**Kick-off: three-phase multifunction energy meter**

Power utilities and factory owners need a wall-mounted meter for active and reactive energy on three-phase, four-wire supplies, fed by external current transformers. We plan 50,000 a year.

**Supply**
- 3 x 220/380 V, 50 Hz; up to 6 A per current circuit. The current transformers' secondaries may be earthed.
- Survives 120 A for 0.5 s and 6 kV impulses.
- Uses at most 2 W itself, and keeps measuring while any two supply wires are live.

**Fitting**
- Existing panels have three M5 screws: one on the centre line and two 209 mm below it, 121 mm apart, with heads up to 10 mm.
- Room when closed and sealed: 250 mm high, 225 mm wide, 85 mm deep. Mass up to 1.5 kg.
- Ten supply leads of 2.5 to 6 mm² come from below: two current leads and a voltage lead per phase, and a neutral.

**Safety**
- Class II. The measuring section is IP51; the wiring space is finger-safe.
- At least 5.5 mm clearance and 6.3 mm creepage between supply terminals.

**Use**
- Visible display at least 70 x 35 mm, readable during an outage; the clock keeps time.
- Two RS-485 lines, energy pulse outputs, and an optical port for 38 kHz hand-held readers.

**Tampering**
- Wiring, programming and calibration are sealed separately. Opening the calibrated section leaves evidence and is logged.
- Any battery that outage reading needs is changed on site without breaking the calibration seals.
- A 100 N thumb press on the closed meter must not work the programming control.

We assemble in house, and have regular suppliers for sheet metal, castings, machined parts, plastics, rubber, fasteners, springs, coils, cables and electronics.

# The design

### What the panel and the supply settle

The lower wall screws stand 121 mm apart with 10 mm heads, so 111 mm is free between them. Ten terminals must share that width or use a second row.

Line voltage peaks at 380 x √2 = 537 V, which sets the supply's rail. Current is a small load: 6 A continuous. The 120 A fault matters more for heating than for force.

Three groups of people open this meter: installers, programmers and the test station. Each needs an own seal, and neither installers nor programmers should have to break the calibration seals.

### Main choices

| Question | Chosen | Alternative, and why it loses |
|---|---|---|
| Current sensing | an internal transformer per phase | Shunts giving 0.3 V at 6 A burn 1.8 W each, near the whole allowance. Smaller ones still tie earthed current circuits to the electronics. |
| Terminals | one row, 10 mm pitch within a phase, 12 mm between phases | 12 mm throughout needs 9 x 12 + 8 = 116 mm. Two rows put one set of wires in front of the other's screws. |
| Boards | supply board behind display board | Side by side they take 99 + 127.5 = 226.5 mm, over the 225 mm limit before any walls. |
| Power supply | flyback converter behind a four-wire rectifier | 50 Hz transformers would need one per phase to survive lost phases. |
| Closing the case | upper cover, terminal cover and small door | One cover would make every installer break the calibration seals. |

### Ten bars between two screw heads

Between the heads the terminal block is 110 mm wide and just fits. Each terminal is an 8 x 12 x 29 mm brass bar with a 5 mm bore and two M4 clamp screws. The bar leaves 5.5 mm of thread above the bore, nearly eight pitches; a folded cage of 1.5 mm sheet would leave two.

Walls between the channels rise to 28 mm from the wall. With 6 mm² strand clamped, the screw heads' tops are at about 25.7 mm, so the shortest path over a wall is about 7 mm. Behind the bulkhead, 4 mm fins separate the tails. Glass-filled PBT keeps the block stiff when screws are tightened.

Each bar is pressed 0.08 mm tight into its bulkhead window and so closes the case there. A rib of the base stops it from behind.

### Measuring without a connection

A 2 mm copper hairpin joins each pair of current terminals through a potted ring transformer. At 6 A it carries 6 / 3.14 = 1.9 A/mm². The 120 A fault gives 38 A/mm² for 0.5 s, a rise of about 4 K. With 2,000 turns the secondary gives 3 mA, or 0.3 V across 100 ohm.

The hairpin's 10 mm bend radius lets it thread the 13 mm long cup, whose bore narrows from 6 to about 5.5 mm.

### Keeping dust out of a case with many openings

Base and cover meet 50 mm from the wall. A 0.8 mm tongue squeezes a 2.5 mm sponge strip to 1.7 mm, or 32%. The window is welded in, rubber membranes close the button wells, and foam surrounds the port board where it passes the bulkhead. There are no vents; 1.5 W doesn't need them.

### Three seals for three jobs

- **Calibration:** two captive screws at the top are wired to seals. Two plain screws below are hidden by the terminal cover, which saves two more seals but makes the test station break the wiring seals too. A post holds a switch 1 mm down; lifting the cover releases it.
- **Wiring:** the terminal cover has its own two sealing screws, for wires and seals that the installer brings.
- **Programming:** a clear door covers the programming button and reading cell. A one-way plug locks its tab to a staple on the cover.

The door's 4 mm pivots have flats 3.8 mm apart. At 90 degrees these face the sockets' 3.7 mm throats and click through; shut, the full diameter holds. The programming button stands 0.8 mm proud, 2.7 mm below the nameplate in the door.

### Materials and processes

At 50,000 a year, moulds and progressive dies suit most shapes.

| Pieces | Material | Process and what it asks |
|---|---|---|
| Base, cover, terminal cover | PC V0 | injection moulding; 2.5 mm walls, draft, cored pillars |
| Display frame, block cap, 4 buttons | PC V0 | injection moulding; windows under hooks avoid slides |
| Window, door, infrared filter | PC | injection moulding; polished tools, edge gates |
| Terminal block, 3 transformer cups, supply bobbin | PBT-GF30 V0 | injection moulding with slides |
| Light guide | acrylic | injection moulding, printed dots |
| Door seal; 2 seal cups; 2 seal plugs | ABS; PP; ABS | injection moulding |
| 10 terminals | brass C360 | sawn bar, drilled, tapped, nickel plated |
| Hanger | mild steel S235 | progressive die; 2 mm strip, plated |
| 4 sealing screws | steel C10C | cold heading, thread rolling, cross drilling |
| 3 current transformer cores | nanocrystalline iron ribbon | wound, annealed, coated |
| 3 hairpins | copper ETP | wire bending, tin plating |
| 2 supply cores | MnZn ferrite | pressed, fired; middle legs ground for a 0.2 mm gap |
| Transformer windings; potting | copper; epoxy | winding; pouring into open cups |
| Battery lid, screw guard; nameplates; diffuser, reflector | PC V0; PC; PET | die cutting from sheet |
| 2 membranes; port seal | CR rubber; foam | die cutting |
| 3 boards | FR4 | etching, placing, soldering |

Bought parts include the display, lamps, switches, lithium cells, auxiliary strip, M4 inserts, standard screws, cable clips and sponge strip.

### Building from the wall outward

1. Set the inserts in the base and screw on the hanger.
2. Pot the transformers, thread the hairpins, and solder hairpins and voltage leads to the terminals.
3. Push the terminals into the block from behind. Add clamp screws, cap and guard, then lower the block into the base and screw down the transformers.
4. Fit the supply board and plug in the transformers and voltage leads, which the display board will cover. Fit the port board, then the display board with its frame. Plug the links between the boards and calibrate.
5. Put window, buttons and membranes in the cover. Lay the sponge and screw the cover down.
6. Fit the reading cell and its lid, click in the door, and add the seals and terminal cover.

### Check against the brief

| Target | Verdict |
|---|---|
| 250 x 225 x 85 mm | Met: 227 high over the hanger, about 201 wide over the hanging calibration seals, 76 deep over the buttons. The installer's seals may hang up to 27 mm beyond the terminal cover's sides |
| 1.5 kg | Met: about 1.1 kg |
| Panel screws | Met: keyhole above, with a 10.5 mm eye for 10 mm heads; two 5.5 mm holes 220 - 11 = 209 mm below, 121 mm apart |
| Ten leads, 2.5 to 6 mm² | Met: ten 5 mm bores; 6 mm² strand is under 4 mm across, and for thin leads the 12 mm screws can reach to about 0.5 mm above the bore's floor |
| 5.5 mm clearance, 6.3 mm creepage | Met with the clamp screws tight: about 7 mm between their heads. A screw backed out to the cap leaves less, so all must be tightened |
| 220/380 V, 6 A; 120 A fault; 6 kV | Current paths sized; fault and impulse to be tested |
| 2 W; any two wires | Estimated 1.5 W; both to be tested |
| Class II | Insulating case, no earth. Missed at the reading cell, its leads and socket, whose insulation has still to be worked out; other insulation to be tested |
| IP51 | To be tested |
| Finger-safe wiring | Met: wire slots are 6.5 mm wide, opened signal exits 8 mm, too narrow for the 12 mm test finger |
| Display 70 x 35 mm | Met: 81 x 40 mm |
| Outage reading and clock | One cell each; to be tested |
| RS-485, pulses, optical port | Provided; to be tested |
| Separate seals, evidence, logging | Separate seals met; prying at the cover with its lower screws out, and logging, to be tested |
| Cell changed on site | Met for the seals: only the door's is broken. Missed for safety: the cell isn't safe to touch with the voltages on |
| 100 N press | To be tested: a 52 mm strip of the 2 mm door bends about 0.17 x 100 x 52² / (2,300 x 2³) = 2.5 mm, against 2.7 mm free |

The model still lacks a reading cell, leads and socket that are safe to touch with the meter live. I accept these weak spots, except where I name a change:

- The battery bay has a 7 x 5.5 mm opening round its socket, under a lid without a gasket. It is the likeliest dust path, and stays open until the IP51 test: if harmful dust gets in, the lid must have a gasket.
- A label recess thins the door to 1.7 mm. A door of 1.7 mm throughout would bend 2.5 x (2 / 1.7)³ = 4.1 mm, more than is free, so the recess lies in the middle of the door, off the strip over the programming button. Even at 2 mm that strip has only 0.2 mm to spare, so the press test matters. Should the button work, the door must be made thicker there, outward.
- Wires have only 5.5 mm between the terminal cover and the block, so they must arrive straight.
- As it opens, the door sweeps up to about 155 mm beyond the meter's left side.
- The RS-485 lines share one isolated supply, so they are not isolated from each other.
- The reading cell is changed with the voltages off; the clock cell only at the test station. The reading cell's circuit is tied to the neutral, which a wiring fault can make live, and nothing stops a change with the voltages on, which could give someone a shock. Before release, the cell, its leads and their socket must be made safe to touch with the meter live, plugged in or not. Their insulation for Class II, a shrouded plug and socket, and the room for these in the bay have to be worked out.

design.py (build123d, millimetres) builds the pieces and their assembly, and ends with product, the parts list, where each made piece names the folder of its shop programs. Its other words: bodies: what moves as one, the first standing still; joins: how the copies of a body hold; joints: a tree, each at 0 in the pose drawn; after: joints that move first; holds_by: the pair that keeps a setting, or hand, or load; loose: taken away before the rest moves; flexible: thin and springy; stops: copies that meet at the end of a range; followers: pushed along until they touch; order: each copy with the way it comes from, and how far; show: about six seconds of the product at work; stands: false if it is held, hung or bolted down; mounted: what a wall, door or bench holds; comes_out: pulls right out; bends: pressed aside as the other moves; in_place: wound, tied or threaded where it sits; yearly: how many are made in a year; spec: the ratings, loads, sizes and flows of such a product; turn: leaves its place by turning; tools: tool points with their payload; harnesses: wires and cables with their ends, holds and runs, cut to length. Part 1 of 2:

FILE: design.py
"""Three-phase four-wire multifunction energy meter, 3 x 220/380 V, 3 x 1.5(6) A.

Pieces are drawn with the meter on its back: x across, y up from its foot, z out from the wall.
"""

import math

from build123d import *


ADD, CUT = Mode.ADD, Mode.SUBTRACT
SIDES = (-1, 1)

# Case
HALF, HEIGHT, FRONT = 85, 220, 75
WALL, DRAFT, RIB_DRAFT, SHUT_OFF = 2.5, 1, 0.5, 3
RIM, FLANGE, LEDGE = 50, 4, 1.8  # joint of base and cover; the base's flange, and its overhang
SEAM, SHOULDER, WAIST, HOOD_HALF = 38.5, 57.5, 81.5, 85.3  # the case narrows where the terminal cover wraps it
NOTCH, SCALLOP, TOWER_D = 15, 20.5, 12  # corner pockets: radius at the rim and at the front; screw tower
SIDE_R, TOP_R, FOOT_R, HOOD_R = 7, 4, 11, 6
PIP_AT, PIP_D = (-84.7, 99.5), 3.7
CORNERS = [(s * HALF, HEIGHT) for s in SIDES]
GROOVE, TONGUE = (1.1, 3.1), (1.3, WALL)  # in from the outline
GROOVE_H, GASKET_H, TONGUE_H = 2.5, 2.5, 0.8  # sponge, squeezed by a third
BAY, BAY_FOOT = 67, 3.8  # terminal bay: half width, lower end
SILL, SILL_HALF = 6.5, 64.2
WIRE_SLOT, WEB_T = (6.5, 13.5), 0.6  # width and top of a slot for 6 mm2; webs that break out
SIGNAL_EXITS, SIGNAL_SLOT = [s * 60 for s in SIDES], (8, 14.5)  # shut until broken out
WALL_HOLES = [(s * 60.5, 11) for s in SIDES]  # ISO 273 clearance for M5
PILOT, SCREW_HOLE = 2.4, 3.2  # for 2.9 tapping screws

# Screws and seals
CASE_SCREWS = [(s * 79, 212.5) for s in SIDES]
HOOD_SCREWS = [(s * 73, 16.5) for s in SIDES]
EAR_SCREWS = [(x, 31.5) for x, _ in HOOD_SCREWS]
CASE_SEAT, HOOD_SEAT, EAR_T, EAR_HALF = 64, 69, 3, 5.5
CASE_SCREW, HOOD_SCREW = (6.5, 20), (8, 25)  # M4: head diameter, length
HEAD_H, RECESS_H, SLOT, CROSS_HOLE, CROSS_Z = 5, 1.8, (0.8, 1), 1.3, 1.6
THREAD_L, NECK_D, CAPTIVE_HOLE = 7, 3.55, 3.7  # rolled at its tip only, a sealing screw forms its way through its seat once and stays captive
WASHER = (4.3, 8, 0.5)  # ISO 7092
WIRE_Z = CASE_SEAT + WASHER[2] + CROSS_Z
SEAL_D, SEAL_BORE, SEAL_FLOOR, SEAL_DEPTH, SEAL_FACE = 16, 14, 1.2, 6.5, 1.3
SEAL_LIP, SEAL_LIP_Z, SEAL_PLAY = 0.35, 1.2, 0.2  # the cup's groove catches the plug's four barbs, with room past them
SEAL_ANVIL, SEAL_STRAND, SEAL_KINK = 0.8, 3, 0.5  # the plug's tooth kinks both strands between two anvils
SEAL_REACH, SEAL_ANGLE, SEAL_WIRE, WIRE_HOLE = 13.9, 10, 0.6, 1.6
SEAL_TURN = {-1: 6, 1: 33}
SEAL_LOOP = {  # the wire's bends outside the seal: outward and up from the screw, radius
    -1: [(6.2, 6.1, 1), (2.5, 9, 4), (-1.8, 7.6, 4), (-4.7, 4.7, 0.6), (4.7, -4.7, 0.6), (7.1, -2.7, 1)],
    1: [(5.4, 3.7, 0.6), (3.2, 6, 4), (-1.8, 7.4, 4), (-4.7, 4.7, 0.6), (8.5, -8.5, 3.3), (11.5, -5.6, 1)]}

# Hanger
HANGER_W, HANGER_TIP, HANGER_T, HANGER_TOP = 24, 14, 2, HEIGHT + 7
HANGER_FOOT, JOGGLE_Y, JOGGLE, BEND_R = 183, 202, 4.5, 2
KEY_SLOT, KEY_EYE, KEY_EYE_Y = 6, 10.5, 212  # keyhole for an M5 screw
HANGER_SCREWS = [(s * 6, 189) for s in SIDES]

# Window and display
WINDOW = (-65.5, 54.5, 125.5, 208)
LCD_AT, LCD_VIEW, LCD_GLASS = (-12, 171), (81, 40), (86, 46, 2.8)
LCD_PINS = [((k - 8.5) * 2.54 * -s, s * (LCD_GLASS[1] + 0.3) / 2) for s in SIDES for k in range(18)]
GUIDE, FILM_T, GUIDE_PEGS = (83, 43, 2.8), 0.2, [(s * 36, s * 16) for s in SIDES]
PORT_AT, FILTER, PORT_RELIEF_D = (16, 139), (26, 13), 35
LAMPS = [(-52 + 20.5 * k, PORT_AT[1]) for k in range(3)]
OPTICS = [(PORT_AT[0] + s * 6, PORT_AT[1]) for s in SIDES]
RIB_PANEL, RIB_PITCH, RELIEF = (58, 72, 126, 208), 3, 0.7
PLATE_T, DECK_T = 0.5, 2
HOOK_W, HOOK_T, HOOK_LIP = 4, 1.3, 1.4
PLATE_HOOKS = [(x + s * 2.2, y) for s, x in zip(SIDES, WINDOW) for y in (142, 192)]

# Door and buttons
BAND, PLATFORM = (61, 118), (-69, 68.5)  # the door's recess in y, its seat in x
SEAT, TROUGH, HINGE_FLOOR = 69, 63, 59  # heights of that seat and of the troughs for catch and hinge
DOOR, DOOR_T = (PLATFORM[0], 71, BAND[0] + 0.5, BAND[1] - 0.5), 2
DOOR_PLATE, DOOR_RIM = (-66.5, 66.5, 64, 115), 2.2
HINGE_X, BARREL_R, LUG_R, LUG_T = -78.5, 4.5, 5.5, 3
PIVOT_D, PIVOT_L, PIVOT_FLOAT = 4, 2.6, 0.35  # the door floats sideways, so that its tab finds the staple
PIVOT_FLATS = 3.8  # they face the sockets' stiff throats only while the door stands square
CATCH_Y, TAB_HALF, TAB_END, NECK_R = sum(BAND) / 2, 4.7, 83, 5  # the door's tab is a hasp
STAPLE, STAPLE_RIB, PLINTH_HALF = (77.2, 80.2), 2.8, 3.5  # on the cover: the staple in x, the rib behind it, their foot
DETENT_Z, DETENT = TROUGH + 1.3, 0.25
PLUG_D, PLUG_T = 9, 1.5  # the door seal's head
PLUG_LEG, PLUG_BARB = (2, 3.1, 2.4), 0.4  # its legs: inner and outer face, width
OVAL_AT, OVAL_L, KEY_W, KEY_H, KEY_GAP, KEY_PITCH = (55, 94.5), 31, 12, 8, 0.5, 9.5
KEYS = [(OVAL_AT[0], OVAL_AT[1] + k * KEY_PITCH) for k in (1, 0, -1)] + [(-48, 92)]  # the last sets up the meter
KEY_EARS, KEY_FLANGE, KEY_SHOULDER, STEM_D, STEM_L = (15, 4.6), 1.5, 1, 2.4, 2
KEY_RIBS, KEY_FIT = (13.4, 1.3), 0.2  # guide ribs, and a cap's whole play
KEY_PLAY, SWITCH_TRAVEL, SWITCH_H = 0.5, 0.3, 5  # a stem stands clear of its switch
KEY_Z, KEY_TRAVEL = SEAT - WALL - KEY_FLANGE, KEY_PLAY + SWITCH_TRAVEL
KEY_WELL, SETUP_WELL, MEMBRANE_T = (19.6, 36, 5), (19.6, 13, 2), 0.5  # guides behind the cover: width, height, corner radius
TAMPER_AT, TAMPER_PUSH = (-25, 108), 1  # cover switch
SWITCH_LEGS = [(a * 3.25, b * 2.25) for a in SIDES for b in SIDES]
LED_LEGS = [(s * 1.27, 0) for s in SIDES]

# Terminal block
POLE_PITCH, PHASES, NEUTRAL = 10, [-38 + 32 * k for k in range(3)], 48
POLES = [x + k * POLE_PITCH for x in PHASES for k in (-1, 0, 1)] + [NEUTRAL]
TERMINAL_W, TERMINAL_L, TERMINAL_H, TERMINAL_Y, TERMINAL_Z = 8, 29, 12, 12, 6
BORE_D, BORE_L, BORE_H, CLAMPS, CLAMP_L = 5, 19, 4, (6.5, 15), 12  # for 2.5 to 6 mm2, under two M4 screws
COUNTERSINK, ENTRY_D, COLLAR_D, COLLAR_Y = 6.2, 7.2, 10.6, 8  # the wires have 5.5 of room before the collars
CLAMP_SCREWS = [(x, TERMINAL_Y + y) for x in POLES for y in CLAMPS]
RUN_DOWN = math.sqrt(BORE_D ** 2 - 3.1 ** 2) / 2  # until it is wired, the screws' tips bear on the bore
TAIL_D, TAIL_L, TAIL_H = 2.1, 4.5, 9.5  # solder socket
BLOCK_HALF, BLOCK_FOOT, BLOCK_TOP, CAP_T = 55, TERMINAL_Y - 2.1, 28, 1.8
BULKHEAD, BLOCK_GATE, CLIP_Y, CLIP_Z, CLIP_HALF = SEAM - 0.8, (0, SEAM - 0.7), 21, 16, 5
CAP_FOOT, CAP_TOP, GUARD, GUARD_T, GUARD_PIP = BLOCK_FOOT - 0.5, BLOCK_TOP + CAP_T, (-53, 53, 8, 30.8), 0.8, (PHASES[0] + 16, 13)
GUARD_HOOKS, GUARD_WAY = [(s * (GUARD[1] + 0.2), y) for s in SIDES for y in (14, 28)], CAP_TOP + GUARD_T + 0.2
FIN_L, FIN_TOP = 4, 22  # barriers between the terminals' tails
FOAM_T, FOAM_GRIP, PORT_SEAL = 1.5, 0.4, (-15, 35, 27, RIM - FLANGE)  # self-adhesive dust seal behind the bulkhead
LEAD_Z, TAIL_Y = TERMINAL_Z + TAIL_H, TERMINAL_Y + TERMINAL_L

# Current transformers
CT_Y, CT_FOOT, CUP_D, CUP_L, CUP_BORE, CUP_WALL = 79.5, 16, 24, 13, 6, 1
CORE, BUILD, POTTED = (12, 18, 6), 1.3, 12.5  # bore, outside, width; the winding's build; resin level
PRIMARY_D, PRIMARY_Y = 2, CT_Y - 8.6  # copper hairpin, and the centre of its bend
CT_SCREWS = [(x, CT_Y + CT_FOOT) for x in PHASES]

# Supply transformer, size E 20/10/6
FERRITE, FERRITE_LEG, FERRITE_WINDOW, AIR_GAP = (20, 5.7, 10), 5.7, (14.4, 7.2), 0.2
BOBBIN_BORE, BOBBIN_TUBE, BOBBIN_FLANGE, BOBBIN_HALF, BOBBIN_WALL = 6.2, 8, 13.6, 6.9, 1
BOBBIN_AXIS, RAIL, PIN_D, PIN_L, PIN_GRIP = 8, (22, 3.2, 12), 1, 6, 2.5  # height over the board; a pin rail's length, height and reach
COIL_L, COIL_BUILD = 11, 0.6
TRANSFORMER_AT, TRANSFORMER_PINS = (5, 199), [(-10, 9), (-10, 1), *[(10, v) for v in (-9, -5, 5, 9)]]

# Boards
PCB_T = 1.6
POWER_BOARD, POWER_Z = (-55, 44, 99, 212), 20
POWER_SCREWS = [(x, y) for x in (-51, 40) for y in (103, 208)]
MAINS_SOCKET, CT_SOCKETS = (-17, 118), [(x - 3, 104) for x in PHASES]
LINK_Y, PORT_SOCKET, BUS_SOCKETS = 172, (22, 74.8), [(32, 206), (41.5, 50)]
BUS_LINK = ["+10V_BUS", "GND_BUS"]
POWER_LINK = ["+5V", "GND", "SECOND", "CFQ", "CS", "MOSI", "SCK", "MISO", "CFP", "SDA", "SCL"]
PORT_LINK = ["+5V", "GND", "TX1", "DE1", "RX1", "TX2", "DE2", "RX2", "PULSE_P", "PULSE_Q", "PULSE_T"]
CLOCK_CELL, CELL_D, CELL_L = (28, 124), 14.5, 25
CELL_LEGS = [(s * (CELL_L + 0.3) / 2, 0) for s in SIDES]
PORT_BOARD, PORT_Z, PORT_SCREWS = (-26, 46, 43, 79), 33, [(-22, 72), (42, 72)]
STRIP_AT, STRIP = (10, 35), (40.6, 7.8, 10)
PORT_TONGUE = (STRIP_AT[0] - STRIP[0] / 2 - 0.5, STRIP_AT[0] + STRIP[0] / 2 + 0.5, STRIP_AT[1] - 4.5, PORT_BOARD[2])
STRIP_LEGS = [((k - 3.5) * 5, 0) for k in range(8)]
MAIN_BOARD, MAIN_TOP = (-65.5, 62, 71, 208), KEY_Z - STEM_L - KEY_PLAY - SWITCH_H
MAIN_SCREWS = [(-61, 76), (57, 76)]
FRAME_SCREWS = [(x, y) for x in (-61, 50) for y in (130, 203)]
LCD_Z = MAIN_TOP + GUIDE[2] + 2 * FILM_T
DECK_Z = LCD_Z + LCD_GLASS[2] + 0.3  # clear of the glass
DECK_TOP = DECK_Z + DECK_T

# Nylon cable clips
LOOM_Y, LOOM_Z, PHASE_GAPS = 55, 22, [x + 16 for x in PHASES[:2]]
STRAP_T, STRAP_W, STRAP_REACH = 0.8, 6, 7.5
CABLE_CLIPS = {  # middle of the eye, way to the screw, bore
    "left": ((PHASE_GAPS[0], LOOM_Y, LOOM_Z), 90, 5), "right": ((PHASE_GAPS[1], LOOM_Y, LOOM_Z), 90, 5), "upper": ((-33, 87, 31), 0, 5), "bus": ((43, 142, 45), 0, 2.5)}

# Battery bay behind the door: a well for the reading cell and a shelf for its plug
CELL_WELL, CELL_FLOOR, SHELF = (-31, 1, 67, 82), 53.4, MAIN_TOP + 0.7 + WALL
CELL_BAY = (*CELL_WELL[:3], 97)
READING_CELL, CELL_SOCKET = (CELL_WELL[0] + 0.3 + CELL_L / 2, sum(CELL_WELL[2:]) / 2), (-10, 92)
LID_Z, LID_T, LID_LAP, LID_SCREW = SEAT - 0.4, 1, 1, (-22, 87)


def span(x0, x1, y0, y1, r=0, grow=0, mode=ADD):
    """A rectangle by its edges."""
    size = (abs(x1 - x0) + 2 * grow, abs(y1 - y0) + 2 * grow)
    with Locations(((x0 + x1) / 2, (y0 + y1) / 2)):
        return RectangleRounded(*size, r, mode=mode) if r else Rectangle(*size, mode=mode)


def rise(z0, z1, taper=DRAFT, mode=ADD, sketch=None):
    """Extrudes the sketch from z0 to z1, narrowing by the draft."""
    body = extrude(sketch, amount=abs(z1 - z0), taper=taper, mode=Mode.PRIVATE)
    add(Pos(0, 0, z0) * (body if z1 > z0 else body.mirror(Plane.XY)), mode=mode)


def pad(x0, x1, y0, y1, z0, z1, r=0, taper=DRAFT, mode=ADD):
    """A drafted pad or pocket."""
    with BuildSketch() as plan:
        span(x0, x1, y0, y1, r)
    rise(z0, z1, taper, mode, plan.sketch)


def posts(places, d, z0, z1, taper=RIB_DRAFT, mode=ADD):
    """Drafted round bosses or holes."""
    with BuildSketch() as plan, Locations(*places):
        Circle(d / 2)
    rise(z0, z1, taper, mode, plan.sketch)


def rod(start, way, d, length, mode=ADD):
    """A pin or hole across the piece."""
    add(Solid.make_cylinder(d / 2, length, Plane(start, z_dir=way)), mode=mode)


def arches(xs, width, top, y0, y1, mode=ADD):
    """Round-topped slots that rise from the terminal cover's rim."""
    with BuildPart(mode=Mode.PRIVATE) as arch:
        pad(-width / 2, width / 2, y0, y1, WALL, top, taper=SHUT_OFF)
        fillet(arch.edges().group_by(Axis.Z)[-1].filter_by(Axis.Y), width / 2 - 0.8)
    add([Pos(x, 0) * arch.part for x in xs], mode=mode)


def hook_windows(places, z0, z1, mode=CUT):
    for x, y in places:
        pad(x - math.copysign(HOOK_LIP, x), x, y - HOOK_W / 2, y + HOOK_W / 2, z0, z1 + 0.1, taper=0, mode=mode)


def hooks(places, z0, z1):
    """Lips over the side edges of a sheet whose face is at z1, each over a window in the deck."""
    for x, y in places:
        pad(x - math.copysign(HOOK_LIP, x), x + math.copysign(HOOK_T, x), y - HOOK_W / 2, y + HOOK_W / 2, z0, z1 + HOOK_T, taper=RIB_DRAFT)
    hook_windows(places, z0, z1)


def around(places, offsets):
    return [(x + u, y + v) for x, y in places for u, v in offsets]


def polar(r, angle):
    return Vector(r, 0).rotate(Axis.Z, angle)


def case_outline(inset):
    with BuildSketch() as plan:
        span(-HALF, HALF, SHOULDER, HEIGHT, grow=-inset)
        span(-WAIST, WAIST, SEAM, HEIGHT, grow=-inset)
        with Locations(*CORNERS):
            Circle(NOTCH + inset, mode=CUT)
    return plan.sketch


def rim_band(outer, inner):
    return case_outline(outer) - case_outline(inner)


def window_outline(grow):
    with BuildSketch() as plan:
        span(*WINDOW, grow=grow)
        fillet(plan.vertices().group_by(Axis.Y)[0], 8 + grow)
        fillet(plan.vertices().group_by(Axis.Y)[-1], 3 + max(grow, 2.5 * grow))
    return plan.sketch


def clip_seats():
    return [Vector(eye) + polar(STRAP_REACH, way) - (0, 0, bore / 2 + STRAP_T) for eye, way, bore in CABLE_CLIPS.values()]


def bay_mouth():
    """The terminal bay's open end leans back toward the wall."""
    return Plane((0, BAY_FOOT, RIM), z_dir=Vector(0, 1, 0).rotate(Axis.X, SHUT_OFF))


def base_form(t):
    """The base's outside (t = 0), or the room in it (t = WALL)."""
    with BuildPart() as form:
        with BuildSketch() as plan:
            add(case_outline(LEDGE + t))
            span(-BAY - WALL + t, BAY + WALL - t, -t, SHOULDER)
            fillet(plan.vertices().filter_by_position(Axis.Y, SHOULDER + 10, HEIGHT), SIDE_R - t)
        rise(RIM, t)
        fillet(form.edges().group_by(Axis.Z)[0].filter_by_position(Axis.Y, SHOULDER + 10, HEIGHT), TOP_R - t)
        half = HANGER_W / 2 + 0.5 + t
        pad(-half, half, HANGER_FOOT - 1 - t, HANGER_TOP, 0, JOGGLE + HANGER_T + t, r=1 + t, mode=CUT)
    return form.part


def make_base():
    with BuildPart() as base:
        add(base_form(0))
        with BuildSketch() as flange:
            span(-HALF, HALF, SHOULDER, HEIGHT)
            span(-WAIST, WAIST, BAY_FOOT, SHOULDER)
            fillet(flange.vertices().group_by(Axis.Y)[0], FOOT_R - WALL)
            fillet(flange.vertices().group_by(Axis.Y)[-1], SIDE_R)
        rise(RIM, RIM - FLANGE)
        posts(CASE_SCREWS + EAR_SCREWS + HOOD_SCREWS, 9.6, RIM, RIM - 11, DRAFT)
        add(base_form(WALL), mode=CUT)
        split(bisect_by=bay_mouth())
        posts(CASE_SCREWS + EAR_SCREWS + HOOD_SCREWS, 5.05, RIM, RIM - 9, mode=CUT)
        rise(RIM, RIM - GROOVE_H, 0, CUT, rim_band(*GROOVE))
        # Grooves for the terminal block
        for s in SIDES:
            for y in (BULKHEAD - 2.5, SEAM + WALL + 0.1):
                pad(s * (BAY - 3.5), s * (BAY + 1), y, y + 2.4, WALL, RIM - FLANGE - 0.2, taper=RIB_DRAFT)
        # Pillars for the boards and the cable clips, cored from the back; bosses for transformers and hanger
        for places, top in ((MAIN_SCREWS + FRAME_SCREWS, MAIN_TOP - PCB_T), (PORT_SCREWS, PORT_Z), (POWER_SCREWS, POWER_Z), *[([(p.X, p.Y)], p.Z) for p in clip_seats()]):
            root = 7 + 2 * (top - WALL) * math.tan(math.radians(DRAFT))
            posts(places, root, WALL, top, DRAFT)
            posts(places, root - 3.4, 0, top - 11, DRAFT, CUT)
            posts(places, PILOT, top, top - 9, mode=CUT)
        posts(CT_SCREWS, 6.6, WALL, LEAD_Z - WALL / 2)
        posts(CT_SCREWS, PILOT, LEAD_Z, WALL + 1, mode=CUT)
        seat = JOGGLE + HANGER_T
        posts(HANGER_SCREWS, 6.6, seat + WALL, seat + 10.5)
        posts(HANGER_SCREWS, PILOT, seat, seat + 8.7, mode=CUT)
        posts(WALL_HOLES, 5.5, 0, WALL, 0, CUT)
        posts([BLOCK_GATE], 5, WALL, WALL - 0.8, 20, CUT)  # room for the stub of the block's sprue
        # Stops behind the terminals, props under the port board, a sill behind the terminal cover's slots
        for x in POLES:
            pad(x - 0.9, x + 0.9, TAIL_Y + 0.05, TAIL_Y + 6, WALL, TERMINAL_Z + BORE_H, taper=RIB_DRAFT)
        for x in PHASE_GAPS:
            pad(x - 1.2, x + 1.2, LOOM_Y - 8.5, LOOM_Y - 4.5, WALL, PORT_Z, taper=RIB_DRAFT)
        pad(-SILL_HALF, SILL_HALF, WALL + 0.2, COLLAR_Y - 0.5, WALL, 0)
        pad(-SILL_HALF, SILL_HALF, WALL + 0.2, BAY_FOOT + 1.2, WALL, SILL)
    return base.part


def cover_form(t):
    """The cover's outside (t = 0), or the room in it (t = WALL)."""
    with BuildPart() as pocket:  # the right corner's scallop, less the web to its screw tower
        with Locations((*CORNERS[1], RIM)):
            Cone(NOTCH + t, SCALLOP + t, FRONT - RIM, align=(Align.CENTER, Align.CENTER, Align.MIN))
        with BuildSketch():
            with Locations(Location(CASE_SCREWS[1], 225)):
                span(3.3 * t, SCALLOP, -TOWER_D / 2 + t + 0.2, TOWER_D / 2 - t - 0.2)
        rise(RIM, FRONT, mode=CUT)
    with BuildPart() as barrel:
        end = 0.7 + LUG_T + 1.6 * t
        pad(HINGE_X - BARREL_R + t, HINGE_X + BARREL_R - t, BAND[0] + end, BAND[1] - end, HINGE_FLOOR - t, SEAT + BARREL_R - t)
        fillet(barrel.edges().group_by(Axis.Z)[-1].filter_by(Axis.Y), BARREL_R - t - 0.3)
    with BuildPart() as strip:
        pad(-WAIST + t, WAIST - t, SEAM + t, BAND[0] + 0.3 - t, RIM, FRONT - t)
        top = strip.edges().group_by(Axis.Z)[-1]
        fillet(*((top, WALL / 2) if t else (top.filter_by(Axis.Y), 3)))
    with BuildPart() as form:
        pad(-HALF + t, HALF - t, SHOULDER + t, HEIGHT - t, RIM, FRONT - t)
        fillet(form.edges().group_by(Axis.Z)[-1].filter_by(Axis.Y), SIDE_R - t)
        fillet(form.edges().group_by(Axis.Z)[-1].sort_by(Axis.Y)[-1], TOP_R - t)
        add([pocket.part, pocket.part.mirror(Plane.YZ)], mode=CUT)
        pad(-WAIST + t, WAIST - t, SEAM + t, BAND[0] + t, RIM, SEAT - t)
        for x0, x1, floor in ((-HALF - 5, HALF + 5, SEAT), (-HALF - 5, PLATFORM[0] + t, HINGE_FLOOR), (PLATFORM[1] - t, HALF + 5, TROUGH)):
            pad(x0, x1, SEAM, BAND[1] + t, FRONT, floor - t, mode=CUT)
        if t:
            fillet(form.edges().filter_by(Axis.X).group_by(Axis.Z)[-1].sort_by(Axis.Y)[0], WALL / 2)
        add([barrel.part, strip.part])
    return form.part


def pivot_sockets():
    """Keyholes in the barrel's ends, open to the left: the door's pivots click past their throats."""
    with BuildPart() as sockets:
        for s in SIDES:
            with BuildSketch(Plane.XZ.offset(-CATCH_Y - s * (DOOR[3] - CATCH_Y - LUG_T))), Locations((HINGE_X, SEAT)):
                SlotOverall(PIVOT_D + 2 * PIVOT_FLOAT, PIVOT_D + 0.2)
                Rectangle(BARREL_R + 1, PIVOT_D - 0.3, align=(Align.MAX, Align.CENTER))
            extrude(amount=s * (PIVOT_L + 0.2))
    return sockets.part


def battery_bay(t, mode=ADD):
    """Its room (t = 0), or its outside (t = WALL)."""
    for (x0, x1, y0, y1), floor in ((CELL_WELL, CELL_FLOOR), (CELL_BAY, SHELF)):
        pad(x0 - t, x1 + t, y0 - t, y1 + t, SEAT, floor - t, r=0.5 + t, taper=RIB_DRAFT, mode=mode)


def staple_ways():
    """From the right: windows for the door seal's legs, and grooves for the beads in the door's tab."""
    with BuildPart() as ways:
        for s in SIDES:
            y, half = CATCH_Y, PLUG_LEG[2] / 2 + 0.15
            pad(STAPLE[0], HALF + 3, y + s * STAPLE_RIB / 2, y + s * (PLUG_LEG[1] + 0.05), SEAT - half, SEAT + half, taper=0)
            pad(PLATFORM[1] + 0.5, HALF + 3, y + s * (PLINTH_HALF - DETENT), y + s * (TAB_HALF + 1), DETENT_Z - 0.55, DETENT_Z + 0.55, taper=0)
    return ways.part


def make_cover(drilled=True):
    with BuildPart() as cover:
        add(cover_form(0))
        # Corner flanges, screw towers and the ears under the terminal cover
        with BuildSketch() as flange:
            span(-HALF, HALF, HEIGHT - SCALLOP, HEIGHT)
            fillet(flange.vertices().group_by(Axis.Y)[-1], SIDE_R)
        rise(RIM, RIM + WALL)
        posts(CASE_SCREWS, TOWER_D - 0.2, RIM, FRONT)
        for x, y in EAR_SCREWS:
            pad(x - EAR_HALF, x + EAR_HALF, y - EAR_HALF, SEAM + WALL, RIM, RIM + EAR_T, r=2)
        # Staple for the door's seal, with its rib and foot; the pip on the left rim
        top = FRONT - DOOR_T - 0.3
        pad(*STAPLE, CATCH_Y - TAB_HALF, CATCH_Y + TAB_HALF, TROUGH, top, r=0.8)
        for half, z in ((STAPLE_RIB / 2, top), (PLINTH_HALF, DETENT_Z + 1.5)):
            pad(PLATFORM[1] - 1.2, STAPLE[0] + 1, CATCH_Y - half, CATCH_Y + half, TROUGH, z)
        with BuildPart() as pip:
            posts([PIP_AT], PIP_D, RIM, RIM + PIP_D)
            fillet(pip.edges().sort_by(Axis.Z)[-1], PIP_D / 2 - 0.15)
        add(cover_form(WALL), mode=CUT)
        rise(RIM, RIM - TONGUE_H, 0, sketch=rim_band(*TONGUE))
        pad(PLATFORM[1] - 4, STAPLE[1] - 2, CATCH_Y - 1.6, CATCH_Y + 1.6, TROUGH - WALL, TROUGH + 0.5, mode=CUT)
        add(staple_ways(), mode=CUT)
        add(pivot_sockets(), mode=CUT)
        # Battery bay: stop for the cell, boss and rebate for the lid, opening round the board's socket
        battery_bay(WALL)
        battery_bay(0, CUT)
        x, y = READING_CELL
        pad(x + CELL_L / 2 + 0.4, x + CELL_L / 2 + 1.9, CELL_WELL[2], CELL_WELL[3], CELL_FLOOR, CELL_FLOOR + 3)
        posts([LID_SCREW], 6.6, SHELF, LID_Z)
        posts([LID_SCREW], PILOT, LID_Z, SHELF - 1.1, mode=CUT)
        with BuildSketch():
            span(*CELL_BAY, r=1.5, grow=LID_LAP + 0.15)
        rise(SEAT, LID_Z, 0, CUT)
        x, y = CELL_SOCKET
        pad(x - 3.5, x + 3.5, y - 3.3, y + 2.2, SHELF, SHELF - WALL, taper=0, mode=CUT)
        # Screw seats and the seal wires' holes
        posts(CASE_SCREWS, 8.4, FRONT, CASE_SEAT, mode=CUT)
        posts(CASE_SCREWS, 5.2, RIM, CASE_SEAT - WALL, mode=CUT)
        posts(CASE_SCREWS, CAPTIVE_HOLE, RIM, FRONT, 0, CUT)
        posts(EAR_SCREWS, 4.5, RIM, FRONT, 0, CUT)
        for s, (x, y) in zip(SIDES, CASE_SCREWS if drilled else []):
            rod((x - 4.3 * s, y + 4.3, WIRE_Z), (s, -1, 0), WIRE_HOLE, TOWER_D + 0.2, CUT)
        # Window opening, relief round the infrared port, ribbed panel
        rise(FRONT, FRONT - WALL, 0, CUT, window_outline(0))
        posts([PORT_AT], PORT_RELIEF_D, FRONT, FRONT - RELIEF, 20, CUT)
        with BuildSketch() as panel:
            span(*RIB_PANEL)
            fillet(panel.vertices().group_by(Axis.X)[-1], 5)
        rise(FRONT, FRONT - RELIEF, 20, CUT)
        with BuildSketch(), Locations((sum(RIB_PANEL[:2]) / 2 - 0.5, sum(RIB_PANEL[2:]) / 2)), GridLocations(RIB_PITCH, 0, 4, 1):
            SlotOverall(78, 2, rotation=90)
        rise(FRONT - RELIEF, FRONT, 20)
        # Buttons' openings and wells; the post that holds the cover switch down
        with BuildSketch() as openings:
            with Locations(OVAL_AT):
                SlotOverall(OVAL_L + KEY_FIT, KEY_W + KEY_FIT, rotation=90)
            with Locations(KEYS[3]):
                Rectangle(KEY_W + KEY_FIT, KEY_H + KEY_FIT)
            with Locations(*KEYS):
                Rectangle(KEY_RIBS[0] + KEY_FIT, KEY_RIBS[1] + KEY_FIT)
        rise(SEAT, SEAT - WALL, 0, CUT)
        with BuildSketch():
            for place, well in ((OVAL_AT, KEY_WELL), (KEYS[3], SETUP_WELL)):
                with Locations(place):
                    RectangleRounded(*well)
            add(openings.sketch, mode=CUT)
            with Locations(*KEYS):
                Rectangle(KEY_EARS[0] + 0.4, KEY_EARS[1] + 0.4, mode=CUT)
            with Locations(KEYS[3]):  # room for the stub of the cap's gate
                Rectangle(3.5, KEY_H + 1.8, mode=CUT)
        rise(SEAT - WALL, KEY_Z - KEY_SHOULDER)
        posts([TAMPER_AT], 2.5, SEAT - WALL, MAIN_TOP + SWITCH_H - TAMPER_PUSH)
    return cover.part


def hood_form(t):
    """The terminal cover's outside (t = 0), or the room in it (t = WALL); its face falls away toward the foot."""
    with BuildPart() as form:
        pad(-HOOD_HALF + t, HOOD_HALF - t, t, 2 * SHOULDER, WALL, FRONT + 1, FOOT_R - t)
        with BuildSketch(Plane.YZ):
            with BuildLine():
                crown = JernArc((25, FRONT - t), (-1, 0), 120 - t, 15)
                Polyline(crown @ 1, ((crown @ 1).X, 0), (HEIGHT, 0), (HEIGHT, FRONT - t), crown @ 0)
            make_face()
        extrude(amount=HALF + 1, both=True, mode=Mode.INTERSECT)
        fillet(form.edges().filter_by(Axis.Y).group_by(Axis.Z)[-1], HOOD_R - t)
    return form.part


def hood_cutout():
    """Between its arms, where the cover's foot shows, and beyond their ends."""
    with BuildPart() as cutout:
        pad(-HOOD_HALF + WALL, HOOD_HALF - WALL, SEAM - 1.4, HEIGHT, WALL, FRONT + 1)
        pad(-HALF - 7, HALF + 7, SHOULDER - 4.5, HEIGHT, WALL, FRONT + 1, taper=SHUT_OFF)
    return cutout.part


def make_terminal_cover():
    wire_z = HOOD_SEAT + CROSS_Z
    with BuildPart() as hood:
        add(hood_form(0))
        with BuildPart(mode=CUT):  # the room, less the screw tubes and the troughs behind the seal wire's grooves
            add(hood_form(WALL))
            posts(HOOD_SCREWS, 13, FRONT, RIM, mode=CUT)
            for s, (x, y) in zip(SIDES, HOOD_SCREWS):
                pad(x - s * 21.8, s * HALF, y - 3.5, y + 3.5, FRONT, wire_z - 2.8, mode=CUT)
        add(hood_cutout(), mode=CUT)
        posts(HOOD_SCREWS, 9.5, FRONT, HOOD_SEAT, mode=CUT)
        posts(HOOD_SCREWS, 9, RIM, HOOD_SEAT - WALL, mode=CUT)
        posts(HOOD_SCREWS, CAPTIVE_HOLE, RIM, FRONT, 0, CUT)
        for s, (x, y) in zip(SIDES, HOOD_SCREWS):
            pad(x - s * 20, x, y - 1.5, y + 1.5, FRONT, wire_z - 1, mode=CUT)
            pad(x + s * 6.5, s * (HALF + 3), y - 2, y + 2, FRONT, wire_z - 1, r=1.5, mode=CUT)
            rod((x, y, wire_z), (s, 0, 0), WIRE_HOLE, 8, CUT)
        # One slot for each wire; thin webs break out for the signal cables
        arches(POLES, *WIRE_SLOT, -1, 2 * WALL, CUT)
        arches(SIGNAL_EXITS, *SIGNAL_SLOT, WEB_T, 2 * WALL, CUT)
    return hood.part


def make_window(welded=True):
    face, seat = FRONT - RELIEF, FRONT - WALL
    with BuildPart() as window:
        rise(seat, seat - 2, 0, sketch=window_outline(3))  # weld flange
        if not welded:  # the energy director, and the trap that takes its melt
            rise(seat, seat + 0.5, 30, sketch=window_outline(1.9))
            rise(seat + 0.5, seat, 30, CUT, window_outline(1.4))
            rise(seat, seat - 0.4, 0, CUT, window_outline(1) - window_outline(0.4))
        rise(seat, face, 0, sketch=window_outline(-0.15))
        rise(seat - 2, seat, 0, CUT, window_outline(-2.2))
        with BuildSketch(), Locations(PORT_AT):
            RectangleRounded(38, 21, 4.5)
            RectangleRounded(34.5, 17.5, 3, mode=CUT)
            SlotOverall(23, 9.5)
            SlotOverall(21, 7.5, mode=CUT)
        rise(face, face + 1, 15)
    return window.part


def tab_eye():
    """The way of the seal's legs through the tab's end."""
    with BuildPart() as eye, Locations((STAPLE[1], CATCH_Y, SEAT)):
        Box(HALF - STAPLE[1], 2 * (PLUG_LEG[1] + 0.15), PLUG_LEG[2] + 0.3, align=(Align.MIN, Align.CENTER, Align.CENTER))
    return eye.part


def tab_room():
    """From behind: a channel over the staple's rib and foot, and a gap across it for the staple."""
    with BuildPart() as room:
        pad(DOOR[1] - 4.3, STAPLE[1], CATCH_Y - PLINTH_HALF - 0.1, CATCH_Y + PLINTH_HALF + 0.1, TROUGH, FRONT - DOOR_T, taper=RIB_DRAFT)
        pad(STAPLE[0] - 0.8, STAPLE[1] + 0.8, CATCH_Y - 2 * TAB_HALF, CATCH_Y + 2 * TAB_HALF, TROUGH, FRONT - DOOR_T, taper=SHUT_OFF)
    return room.part


def make_door():
    x0, x1, y0, y1 = DOOR
    with BuildPart() as door:
        # Arms with their lugs and pivots
        for y in (y0, y1 - LUG_T):
            for z in (FRONT, TROUGH):
                pad(-HALF, x0 + 2, y, y + LUG_T, SEAT, z)
        with BuildSketch(Plane.XZ):
            span(HINGE_X + 1.5, x0 + 2, SEAT, FRONT)
            with Locations((HINGE_X, SEAT)):
                Circle(LUG_R)
        extrude(amount=-HEIGHT, mode=Mode.INTERSECT)
        for s, y in zip(SIDES, (y1, y0)):
            with BuildSketch(Plane.XZ.offset(-y - s)), Locations((HINGE_X, SEAT)):
                Circle(PIVOT_D / 2)
                Rectangle(PIVOT_FLATS, 2 * PIVOT_D, mode=Mode.INTERSECT)
            extrude(amount=-s * (LUG_T + PIVOT_L - 1))
        pad(*DOOR, SEAT, FRONT)
        # Necked tab
        with BuildPart() as tab:
            with BuildSketch() as neck:
                span(x1 - 4, x1 - 0.2, CATCH_Y - 12, CATCH_Y + 12)
                span(x1 - 4, TAB_END, CATCH_Y - TAB_HALF, CATCH_Y + TAB_HALF)
                fillet(neck.vertices().group_by(Axis.X)[1].sort_by(Axis.Y)[1:3], NECK_R)
            rise(SEAT, FRONT)
            fillet(tab.edges().group_by(Axis.Z)[-1], 1)
            pad(x1 - 1.3, TAB_END, CATCH_Y - TAB_HALF, CATCH_Y + TAB_HALF, SEAT, TROUGH + 0.3)
        pad(x1 - 2, STAPLE[0], CATCH_Y - STAPLE_RIB / 2, CATCH_Y + STAPLE_RIB / 2, FRONT, FRONT - 0.4, mode=CUT)
        # Hollow for the nameplate, double rim at the right
        pad(x0 + 2, x1 - 4, y0 + DOOR_RIM, y1 - DOOR_RIM, SEAT, FRONT - DOOR_T, mode=CUT)
        pad(x1 - 2.7, x1 - 1.4, y0 + DOOR_RIM, y1 - DOOR_RIM, SEAT, FRONT - DOOR_T, mode=CUT)
        add([tab_room(), tab_eye()], mode=CUT)
        # The tab's cheeks hide the seal's barbs, and their beads click over the staple's foot
        for s in SIDES:
            rod((x1 - 1, CATCH_Y + s * (PLINTH_HALF - DETENT + 0.6), DETENT_Z), (1, 0, 0), 1, 5)
        with BuildSketch(), Locations(OVAL_AT):
            SlotOverall(OVAL_L + 1.6, KEY_W + 1.6, rotation=90)
        rise(FRONT, SEAT, 0, CUT)
        pad(-10, 10, 81, 97, FRONT, FRONT - 0.3, mode=CUT)  # field for the test station's label, off the strip over the setup button
    return door.part


def make_door_seal():
    """One-way plug along x, through the door's tab and the cover's staple. Its barbs can't be reached: the head is twisted off its legs."""
    (inner, outer, width), back, catch = PLUG_LEG, TAB_END + 0.05, STAPLE[0]
    with BuildPart() as seal:
        for s in SIDES:
            pad(back, back + PLUG_T, -PLUG_D, PLUG_D, 0, s * PLUG_D, taper=RIB_DRAFT)
        rod((back - 1, 0, 0), (1, 0, 0), PLUG_D, PLUG_T + 2, Mode.INTERSECT)
        with BuildSketch():  # leg and barb
            Polygon((back + 0.1, inner), (back + 0.1, outer), (catch, outer), (catch, outer + PLUG_BARB), (catch - 0.2, outer + PLUG_BARB),
                    (catch - 1.3, outer - 0.1), (catch - 1.3, inner), align=None)
        extrude(amount=width / 2, both=True)
        mirror(about=Plane.XZ)
    return seal.part


def make_button(top=FRONT + 1, rounded=False):
    """A hollow cap, its ears on z = 0; the cross rib rests on the membrane, and the stem reaches through it to the switch."""
    height = top - KEY_Z
    with BuildSketch() as plan:
        if rounded:
            with Locations((0, -KEY_PITCH)):
                SlotOverall(OVAL_L, KEY_W, rotation=90)
            span(-KEY_W, KEY_W, KEY_H / 2 + KEY_GAP - KEY_PITCH, OVAL_L, mode=Mode.INTERSECT)
        else:
            Rectangle(KEY_W, KEY_H)
    with BuildPart() as button:
        rise(0, height, RIB_DRAFT, sketch=plan.sketch)
        fillet(button.edges().group_by(Axis.Z)[-1], 0.6)
        with BuildSketch():
            Rectangle(*KEY_EARS)
        extrude(amount=KEY_FLANGE)
        with BuildSketch():
            Rectangle(*KEY_RIBS)
        rise(KEY_FLANGE, SEAT - KEY_Z + KEY_PLAY, 0)
        with BuildPart(mode=CUT) as hollow:
            with BuildSketch():
                offset(plan.sketch, -1.4)
                Rectangle(1.3, OVAL_L, mode=CUT)
            rise(0, height - 1.8, RIB_DRAFT)
            fillet(hollow.edges().filter_by_position(Axis.Z, 1, height), 0.7)
        posts([(0, 0)], STEM_D + 0.3, height - 1, 0)
        pad(-0.65, 0.65, -2, 2, 0, -KEY_SHOULDER - 0.2)  # stretches the membrane by 0.2
        posts([(0, 0)], STEM_D, 0, -STEM_L)
    return button.part


def make_end_button():
    return make_button(rounded=True)


def make_setup_button():
    """Low, so that a thumb doesn't work it through the sealed door."""
    return make_button(top=SEAT + KEY_TRAVEL)


def membrane(well, keys):
    """Seals a well, grips the caps' stems and returns them."""
    with BuildPart() as sheet:
        with BuildSketch():
            RectangleRounded(*well)
            with GridLocations(0, KEY_PITCH, 1, keys):
                Circle(STEM_D / 2 - 0.2, mode=CUT)
        extrude(amount=MEMBRANE_T)
    return sheet.part


def make_key_membrane():
    return membrane(KEY_WELL, 3)


def make_setup_membrane():
    return membrane(SETUP_WELL, 1)


def make_upper_nameplate():
    with BuildPart() as plate:
        with BuildSketch():
            add(window_outline(2))
            with Locations(LCD_AT):
                RectangleRounded(*LCD_VIEW, 0.5, mode=CUT)
            with Locations(*LAMPS):
                Circle(2.5, mode=CUT)
            with Locations(PORT_AT):
                SlotOverall(FILTER[0] + 0.5, FILTER[1] + 0.5, mode=CUT)
        extrude(amount=PLATE_T)
    return plate.part


def make_lower_nameplate():
    with BuildPart() as plate:
        with BuildSketch():
            span(*DOOR_PLATE, r=1)
            with Locations(OVAL_AT):
                SlotOverall(OVAL_L + 2, KEY_W + 2, rotation=90, mode=CUT)
        extrude(amount=PLATE_T)
    return plate.part


def make_display_frame():
    with BuildPart() as frame:
        with BuildSketch():
            span(*WINDOW, r=6, grow=2)
            with Locations(*PLATE_HOOKS):
                Rectangle(2 * HOOK_T, 2 * HOOK_W)
        rise(DECK_TOP, DECK_Z, 0)
        hooks(PLATE_HOOKS, DECK_Z, DECK_TOP + PLATE_T)  # the nameplate is sprung in and out
        posts(FRAME_SCREWS, 9.4, DECK_Z, MAIN_TOP, DRAFT)
        posts(LAMPS, 9, DECK_Z, MAIN_TOP + 1.5, DRAFT)
        with BuildSketch(), Locations(LCD_AT):
            Rectangle(LCD_GLASS[0] + 3.6, LCD_GLASS[1] + 4.6)
            Rectangle(LCD_GLASS[0] + 1, LCD_GLASS[1] + 2, mode=CUT)
        rise(DECK_Z, LCD_Z, 0)
        posts(FRAME_SCREWS, 6.6, DECK_TOP, MAIN_TOP + PCB_T, DRAFT, CUT)
        posts(FRAME_SCREWS, SCREW_HOLE, DECK_TOP, MAIN_TOP, 0, CUT)
        posts(LAMPS, 6.2, DECK_TOP, MAIN_TOP, DRAFT, CUT)
        with BuildSketch():
            with Locations(LCD_AT):
                Rectangle(LCD_VIEW[0] + 1, LCD_VIEW[1] + 1)
            with Locations(PORT_AT):
                SlotOverall(FILTER[0] - 2, FILTER[1] - 2)
        rise(DECK_TOP, DECK_Z, 0, CUT)
    return frame.part


def make_infrared_filter():
    with BuildPart() as cap:
        with BuildSketch():
            SlotOverall(*FILTER)
        extrude(amount=1.4)
        fillet(cap.edges().group_by(Axis.Z)[-1], 0.6)
        with BuildSketch():  # spigot, cemented into the frame
            SlotOverall(FILTER[0] - 2.2, FILTER[1] - 2.2)
            SlotOverall(FILTER[0] - 4.6, FILTER[1] - 4.6, mode=CUT)
        extrude(amount=-DECK_T)
    return cap.part


def make_light_guide():
    """White dots, printed on its back and denser away from the lamps, turn the light out."""
    with BuildPart() as guide:
        with BuildSketch():
            RectangleRounded(*GUIDE[:2], 1)
        rise(0, GUIDE[2])
        posts(GUIDE_PEGS, 1.8, 0, -PCB_T)
    return guide.part


def make_diffuser():
    with BuildPart() as film:
        with BuildSketch():
            RectangleRounded(*GUIDE[:2], 1)
        extrude(amount=FILM_T)
    return film.part


def make_reflector():
    with BuildPart() as film:
        add(make_diffuser())
        posts(GUIDE_PEGS, 3, 0, FILM_T, 0, CUT)
    return film.part


def make_hanger():
    slip = HANGER_T * math.tan(math.radians(22.5))
    back = [(HANGER_TOP, 0), (JOGGLE_Y, 0), (JOGGLE_Y - JOGGLE, JOGGLE), (HANGER_FOOT - 1, JOGGLE)]
    with BuildPart() as hanger:
        with BuildSketch(Plane.YZ) as side:
            Polygon(*[(y + slip, z + HANGER_T) for y, z in back], *back[::-1], align=None)
            for y, r in ((JOGGLE_Y, BEND_R + HANGER_T), (JOGGLE_Y + slip, BEND_R), (JOGGLE_Y - JOGGLE, BEND_R), (JOGGLE_Y - JOGGLE + slip, BEND_R + HANGER_T)):
                fillet(side.vertices().filter_by_position(Axis.X, y - 0.001, y + 0.001), r)
        extrude(amount=HANGER_W, both=True)
        with BuildSketch() as plan:
            half = [(HANGER_W / 2, HANGER_FOOT), (HANGER_W / 2, HEIGHT - 0.5), (HANGER_TIP / 2, HANGER_TOP)]
            Polygon(*half, *[(-x, y) for x, y in half[::-1]], align=None)
            fillet(plan.vertices().group_by(Axis.Y)[0] + plan.vertices().group_by(Axis.Y)[-1], 1)
            span(-KEY_SLOT / 2, KEY_SLOT / 2, KEY_EYE_Y, HEIGHT, mode=CUT)
            for places, d in (([(0, HEIGHT)], KEY_SLOT), ([(0, KEY_EYE_Y)], KEY_EYE), (HANGER_SCREWS, SCREW_HOLE)):
                with Locations(*places):
                    Circle(d / 2, mode=CUT)
        extrude(amount=JOGGLE + HANGER_T, mode=Mode.INTERSECT)
    return hanger.part


def cross_recess(head_d):
    arm = [Vector(head_d * 0.3, -0.5), Vector(head_d * 0.3, 0.5), Vector(0.7, 0.7)]
    return [(p.X, p.Y) for k in range(4) for p in (q.rotate(Axis.Z, 90 * k) for q in arm)]


def make_sealing_screw(head_d, length):
    """Captive M4, with a slotted cross recess and two cross holes."""
    with BuildPart() as screw:
        posts([(0, 0)], head_d, 0, HEAD_H, 0)
        chamfer(screw.edges().sort_by(Axis.Z)[-1], 0.5)
        posts([(0, 0)], NECK_D, 0, -length, 0)
        posts([(0, 0)], 4, THREAD_L - length, -length, 0)
        with BuildSketch(Plane.XY.offset(HEAD_H)):
            Polygon(*cross_recess(head_d), align=None)
        extrude(amount=-RECESS_H, mode=CUT)
        pad(-head_d, head_d, -SLOT[0] / 2, SLOT[0] / 2, HEAD_H, HEAD_H - SLOT[1], taper=0, mode=CUT)
        for s in SIDES:
            rod(polar(-head_d, 45 * s) + (0, 0, CROSS_Z), polar(1, 45 * s), CROSS_HOLE, 2 * head_d, CUT)
    return screw.part


def make_case_screw():
    return make_sealing_screw(*CASE_SCREW)


def make_terminal_cover_screw():
    return make_sealing_screw(*HOOD_SCREW)


def seal_place(side):
    """A seal, from its screw."""
    return Pos(polar(SEAL_REACH, 90 - side * (90 - SEAL_ANGLE))) * Rot(0, 0, 90 - side * (90 - SEAL_TURN[side]))


def seal_wire_slots():
    with BuildPart() as slots:
        with BuildSketch(Plane.YZ.offset(-3)), GridLocations(9.4, 0, 2, 1):
            SlotOverall(2.6, 1.2)
        extrude(amount=-2 * SEAL_D)
    return slots.part


def make_seal_cup():
    """The wire comes in from -x and lies on the anvils at z = 0; its twisted ends lie in the room beyond."""
    with BuildPart() as cup:
        posts([(0, 0)], SEAL_D, SEAL_DEPTH, -SEAL_ANVIL - SEAL_FLOOR)
        posts([(0, 0)], SEAL_BORE - 2 * SEAL_LIP, SEAL_LIP_Z, SEAL_DEPTH, -RIB_DRAFT, CUT)
        posts([(0, 0)], SEAL_BORE, SEAL_LIP_Z, -SEAL_ANVIL, 5, CUT)
        for s in SIDES:
            pad(s * 1.4, s * 2.4, -SEAL_STRAND - 0.8, SEAL_STRAND + 0.8, -SEAL_ANVIL, 0)
        add(seal_wire_slots(), mode=CUT)
    return cup.part


def make_seal_plug():
    """It lies flush in the cup, which has to be cut to get it out."""
    barb, leg, under = SEAL_BORE / 2 - 0.03, SEAL_BORE / 2 - SEAL_LIP, SEAL_DEPTH - SEAL_FACE
    rim, tip = leg - (under - SEAL_LIP_Z) * math.tan(math.radians(SHUT_OFF)), SEAL_PLAY - SEAL_ANVIL
    with BuildPart() as plug:
        with BuildSketch(Plane.XZ):  # four barbed legs
            Polygon((rim - 1, under), (leg - 0.9, tip), (leg - 0.2, tip), (barb, SEAL_LIP_Z - 0.2), (barb, SEAL_LIP_Z),
                    (leg, SEAL_LIP_Z), (rim, under), align=None)
        revolve()
        with BuildSketch(), PolarLocations(leg, 4):
            Rectangle(leg, 2.2)
        rise(under, tip, RIB_DRAFT, Mode.INTERSECT)
        posts([(0, 0)], 2 * rim, under, SEAL_DEPTH, 0)
        fillet(plug.edges().sort_by(Axis.Z)[-1], 0.3)
        posts([(0, 0)], 11, SEAL_DEPTH, SEAL_DEPTH - 0.3, 0, CUT)
        pad(-0.65, 0.65, -SEAL_STRAND - 0.8, SEAL_STRAND + 0.8, under, SEAL_WIRE - SEAL_KINK)
    return plug.part


def make_seal_wire(side):
    """From the seal over the tower, through the screw's head and back in a loop; the seal's tooth kinks both strands."""
    kink = [(3, 0), (1.25, 0), (0.7, -SEAL_KINK), (-0.7, -SEAL_KINK), (-1.25, 0), (-2.6, 0)]
    out, back = ([(seal_place(side) * Pos(x, -s * side * SEAL_STRAND, z)).position for x, z in kink] for s in SIDES)
    loop, tight = [Vector(side * x, y) for x, y, _ in SEAL_LOOP[side]], [SEAL_WIRE] * len(kink)
    with BuildPart() as wire:
        with BuildLine() as path:
            FilletPolyline(*out, *loop, *back[::-1], radius=tight + [r for *_, r in SEAL_LOOP[side]] + tight, close=True)
        with BuildSketch(Plane(path.line @ 0, z_dir=path.line % 0)):
            Circle(SEAL_WIRE / 2)
        sweep()
    return wire.part


def make_terminal():
    with BuildPart() as terminal:
        Box(TERMINAL_W, TERMINAL_L, TERMINAL_H, align=(Align.CENTER, Align.MIN, Align.MIN))
        with Locations(Plane.XZ), Locations((0, BORE_H)):
            CounterSinkHole(BORE_D / 2, COUNTERSINK / 2, BORE_L, 90)
        rod((0, TERMINAL_L, TAIL_H), (0, -1, 0), TAIL_D, TAIL_L, CUT)
        posts([(0, y) for y in CLAMPS], 4, TERMINAL_H, BORE_H, 0, CUT)
    return terminal.part


def block_entries():
    """Funnels that take a wire's insulation and lead its core into the bore."""
    with BuildPart() as funnel:
        with BuildSketch():
            throat = BORE_D / 2 + 0.25
            Polygon((0, 0), (ENTRY_D / 2 + 0.2, 0), (ENTRY_D / 2, TERMINAL_Y - 2.5), (throat, TERMINAL_Y - 0.6), (throat, TERMINAL_Y), (0, TERMINAL_Y), align=None)
        revolve(axis=Axis.Y)
    with BuildPart() as cuts:
        with Locations(*[(x, 0, TERMINAL_Z + BORE_H) for x in POLES]):
            add(funnel.part)
        for s in SIDES:
            with BuildSketch(Plane.XZ):
                span(s * (BLOCK_HALF - 1.2), s * (BLOCK_HALF + 3), CLIP_Z - 3.8, CLIP_Z + 0.4)
            extrude(amount=-CLIP_Y - 4, taper=RIB_DRAFT)
    return cuts.part

def block_passages():
    """Windows that the terminals plug, pressed in 0.08 tight, and one for the port board with its strip."""
    with BuildPart() as cuts:
        with BuildSketch(Plane.XZ.offset(-SEAM + 1)):
            with Locations(*[(x, TERMINAL_Z + TERMINAL_H / 2) for x in POLES]):
                Rectangle(TERMINAL_W - 0.08, TERMINAL_H - 0.08)
            with Locations((STRIP_AT[0], PORT_Z)):
                span(-STRIP[0] / 2 - 0.8, STRIP[0] / 2 + 0.8, 0, PCB_T + STRIP[2] + 0.4)
                with Locations(*STRIP_LEGS):
                    Rectangle(2, 4.6)
        extrude(amount=-WALL - 1)
    return cuts.part


def block_channels():
    with BuildPart() as channels:
        with Locations(*[(x, 0) for x in POLES]):
            pad(-TERMINAL_W / 2 - 0.15, TERMINAL_W / 2 + 0.15, TERMINAL_Y - 0.1, BULKHEAD - 0.1, TERMINAL_Z, BLOCK_TOP, taper=-RIB_DRAFT)
    return channels.part


def make_terminal_block():
    with BuildPart() as block:
        # Bulkhead, which closes the case and carries on the gasket's groove
        pad(-HALF, HALF, BULKHEAD, SHOULDER, WALL, RIM, taper=RIB_DRAFT)
        pad(-BAY + 0.15, BAY - 0.15, 0, SHOULDER, RIM, WALL, mode=Mode.INTERSECT)
        pad(-HALF, HALF, SEAM + WALL, HEIGHT, 0, RIM - FLANGE, taper=0, mode=CUT)
        pad(-HALF, HALF, SEAM + WALL + LEDGE, HEIGHT, 0, RIM, taper=0, mode=CUT)
        rise(RIM, RIM - GROOVE_H, 0, CUT, rim_band(*GROOVE))
        pad(-BLOCK_HALF, BLOCK_HALF, BLOCK_FOOT, SEAM + 1, WALL, BLOCK_TOP, taper=RIB_DRAFT)
        with GridLocations(27, 0, 4, 1):
            pad(-12.5, 12.5, BLOCK_FOOT + 2, SEAM - 2, WALL, TERMINAL_Z - 2, r=1, mode=CUT)
        for s in SIDES:  # wedges, which fill the base's grooves all the way up
            with BuildSketch(Plane.YZ.offset(s * (BAY - 1))):
                top = RIM - FLANGE
                lean = (top - WALL) * math.tan(math.radians(RIB_DRAFT))
                Polygon((BULKHEAD - 0.05, WALL), (TAIL_Y + 0.05, WALL), (TAIL_Y + 0.05 + lean, top), (BULKHEAD - 0.05 - lean, top), align=None)
            extrude(amount=-s * 3.5)
        for x in POLES:
            with BuildSketch(Plane.XZ.offset(-BLOCK_FOOT - 1)), Locations((x, TERMINAL_Z + BORE_H)):
                Circle(COLLAR_D / 2)
            extrude(amount=BLOCK_FOOT + 1 - COLLAR_Y, taper=DRAFT)
        for a, b in zip(POLES, POLES[1:]):
            with BuildSketch(Plane.XZ.offset(-TAIL_Y)):
                span((a + b) / 2 - 0.8, (a + b) / 2 + 0.8, WALL + 0.5, FIN_TOP)
            extrude(amount=-FIN_L, taper=DRAFT)
        for room in (block_channels(), block_entries(), block_passages()):
            add(room, mode=CUT)
    return block.part


def make_port_seal():
    """Closes the bulkhead's window round the port board's tongue."""
    with BuildPart() as sheet:
        with BuildSketch():
            span(*PORT_SEAL)
            span(*PORT_TONGUE[:2], PORT_Z, PORT_Z + PCB_T, grow=-FOAM_GRIP, mode=CUT)
        extrude(amount=FOAM_T)
    return sheet.part


def clip_window():
    """Over the barb of the cap's right clip."""
    with BuildPart() as window:
        pad(BLOCK_HALF - 1, HALF, CLIP_Y - 2.5, CLIP_Y + 2.5, CLIP_Z - 0.1, CAP_TOP, taper=-SHUT_OFF)
        split(bisect_by=Plane((BLOCK_HALF + 0.22, 0, CLIP_Z), z_dir=Vector(-1, 0, 0).rotate(Axis.Y, RIB_DRAFT)))
    return window.part
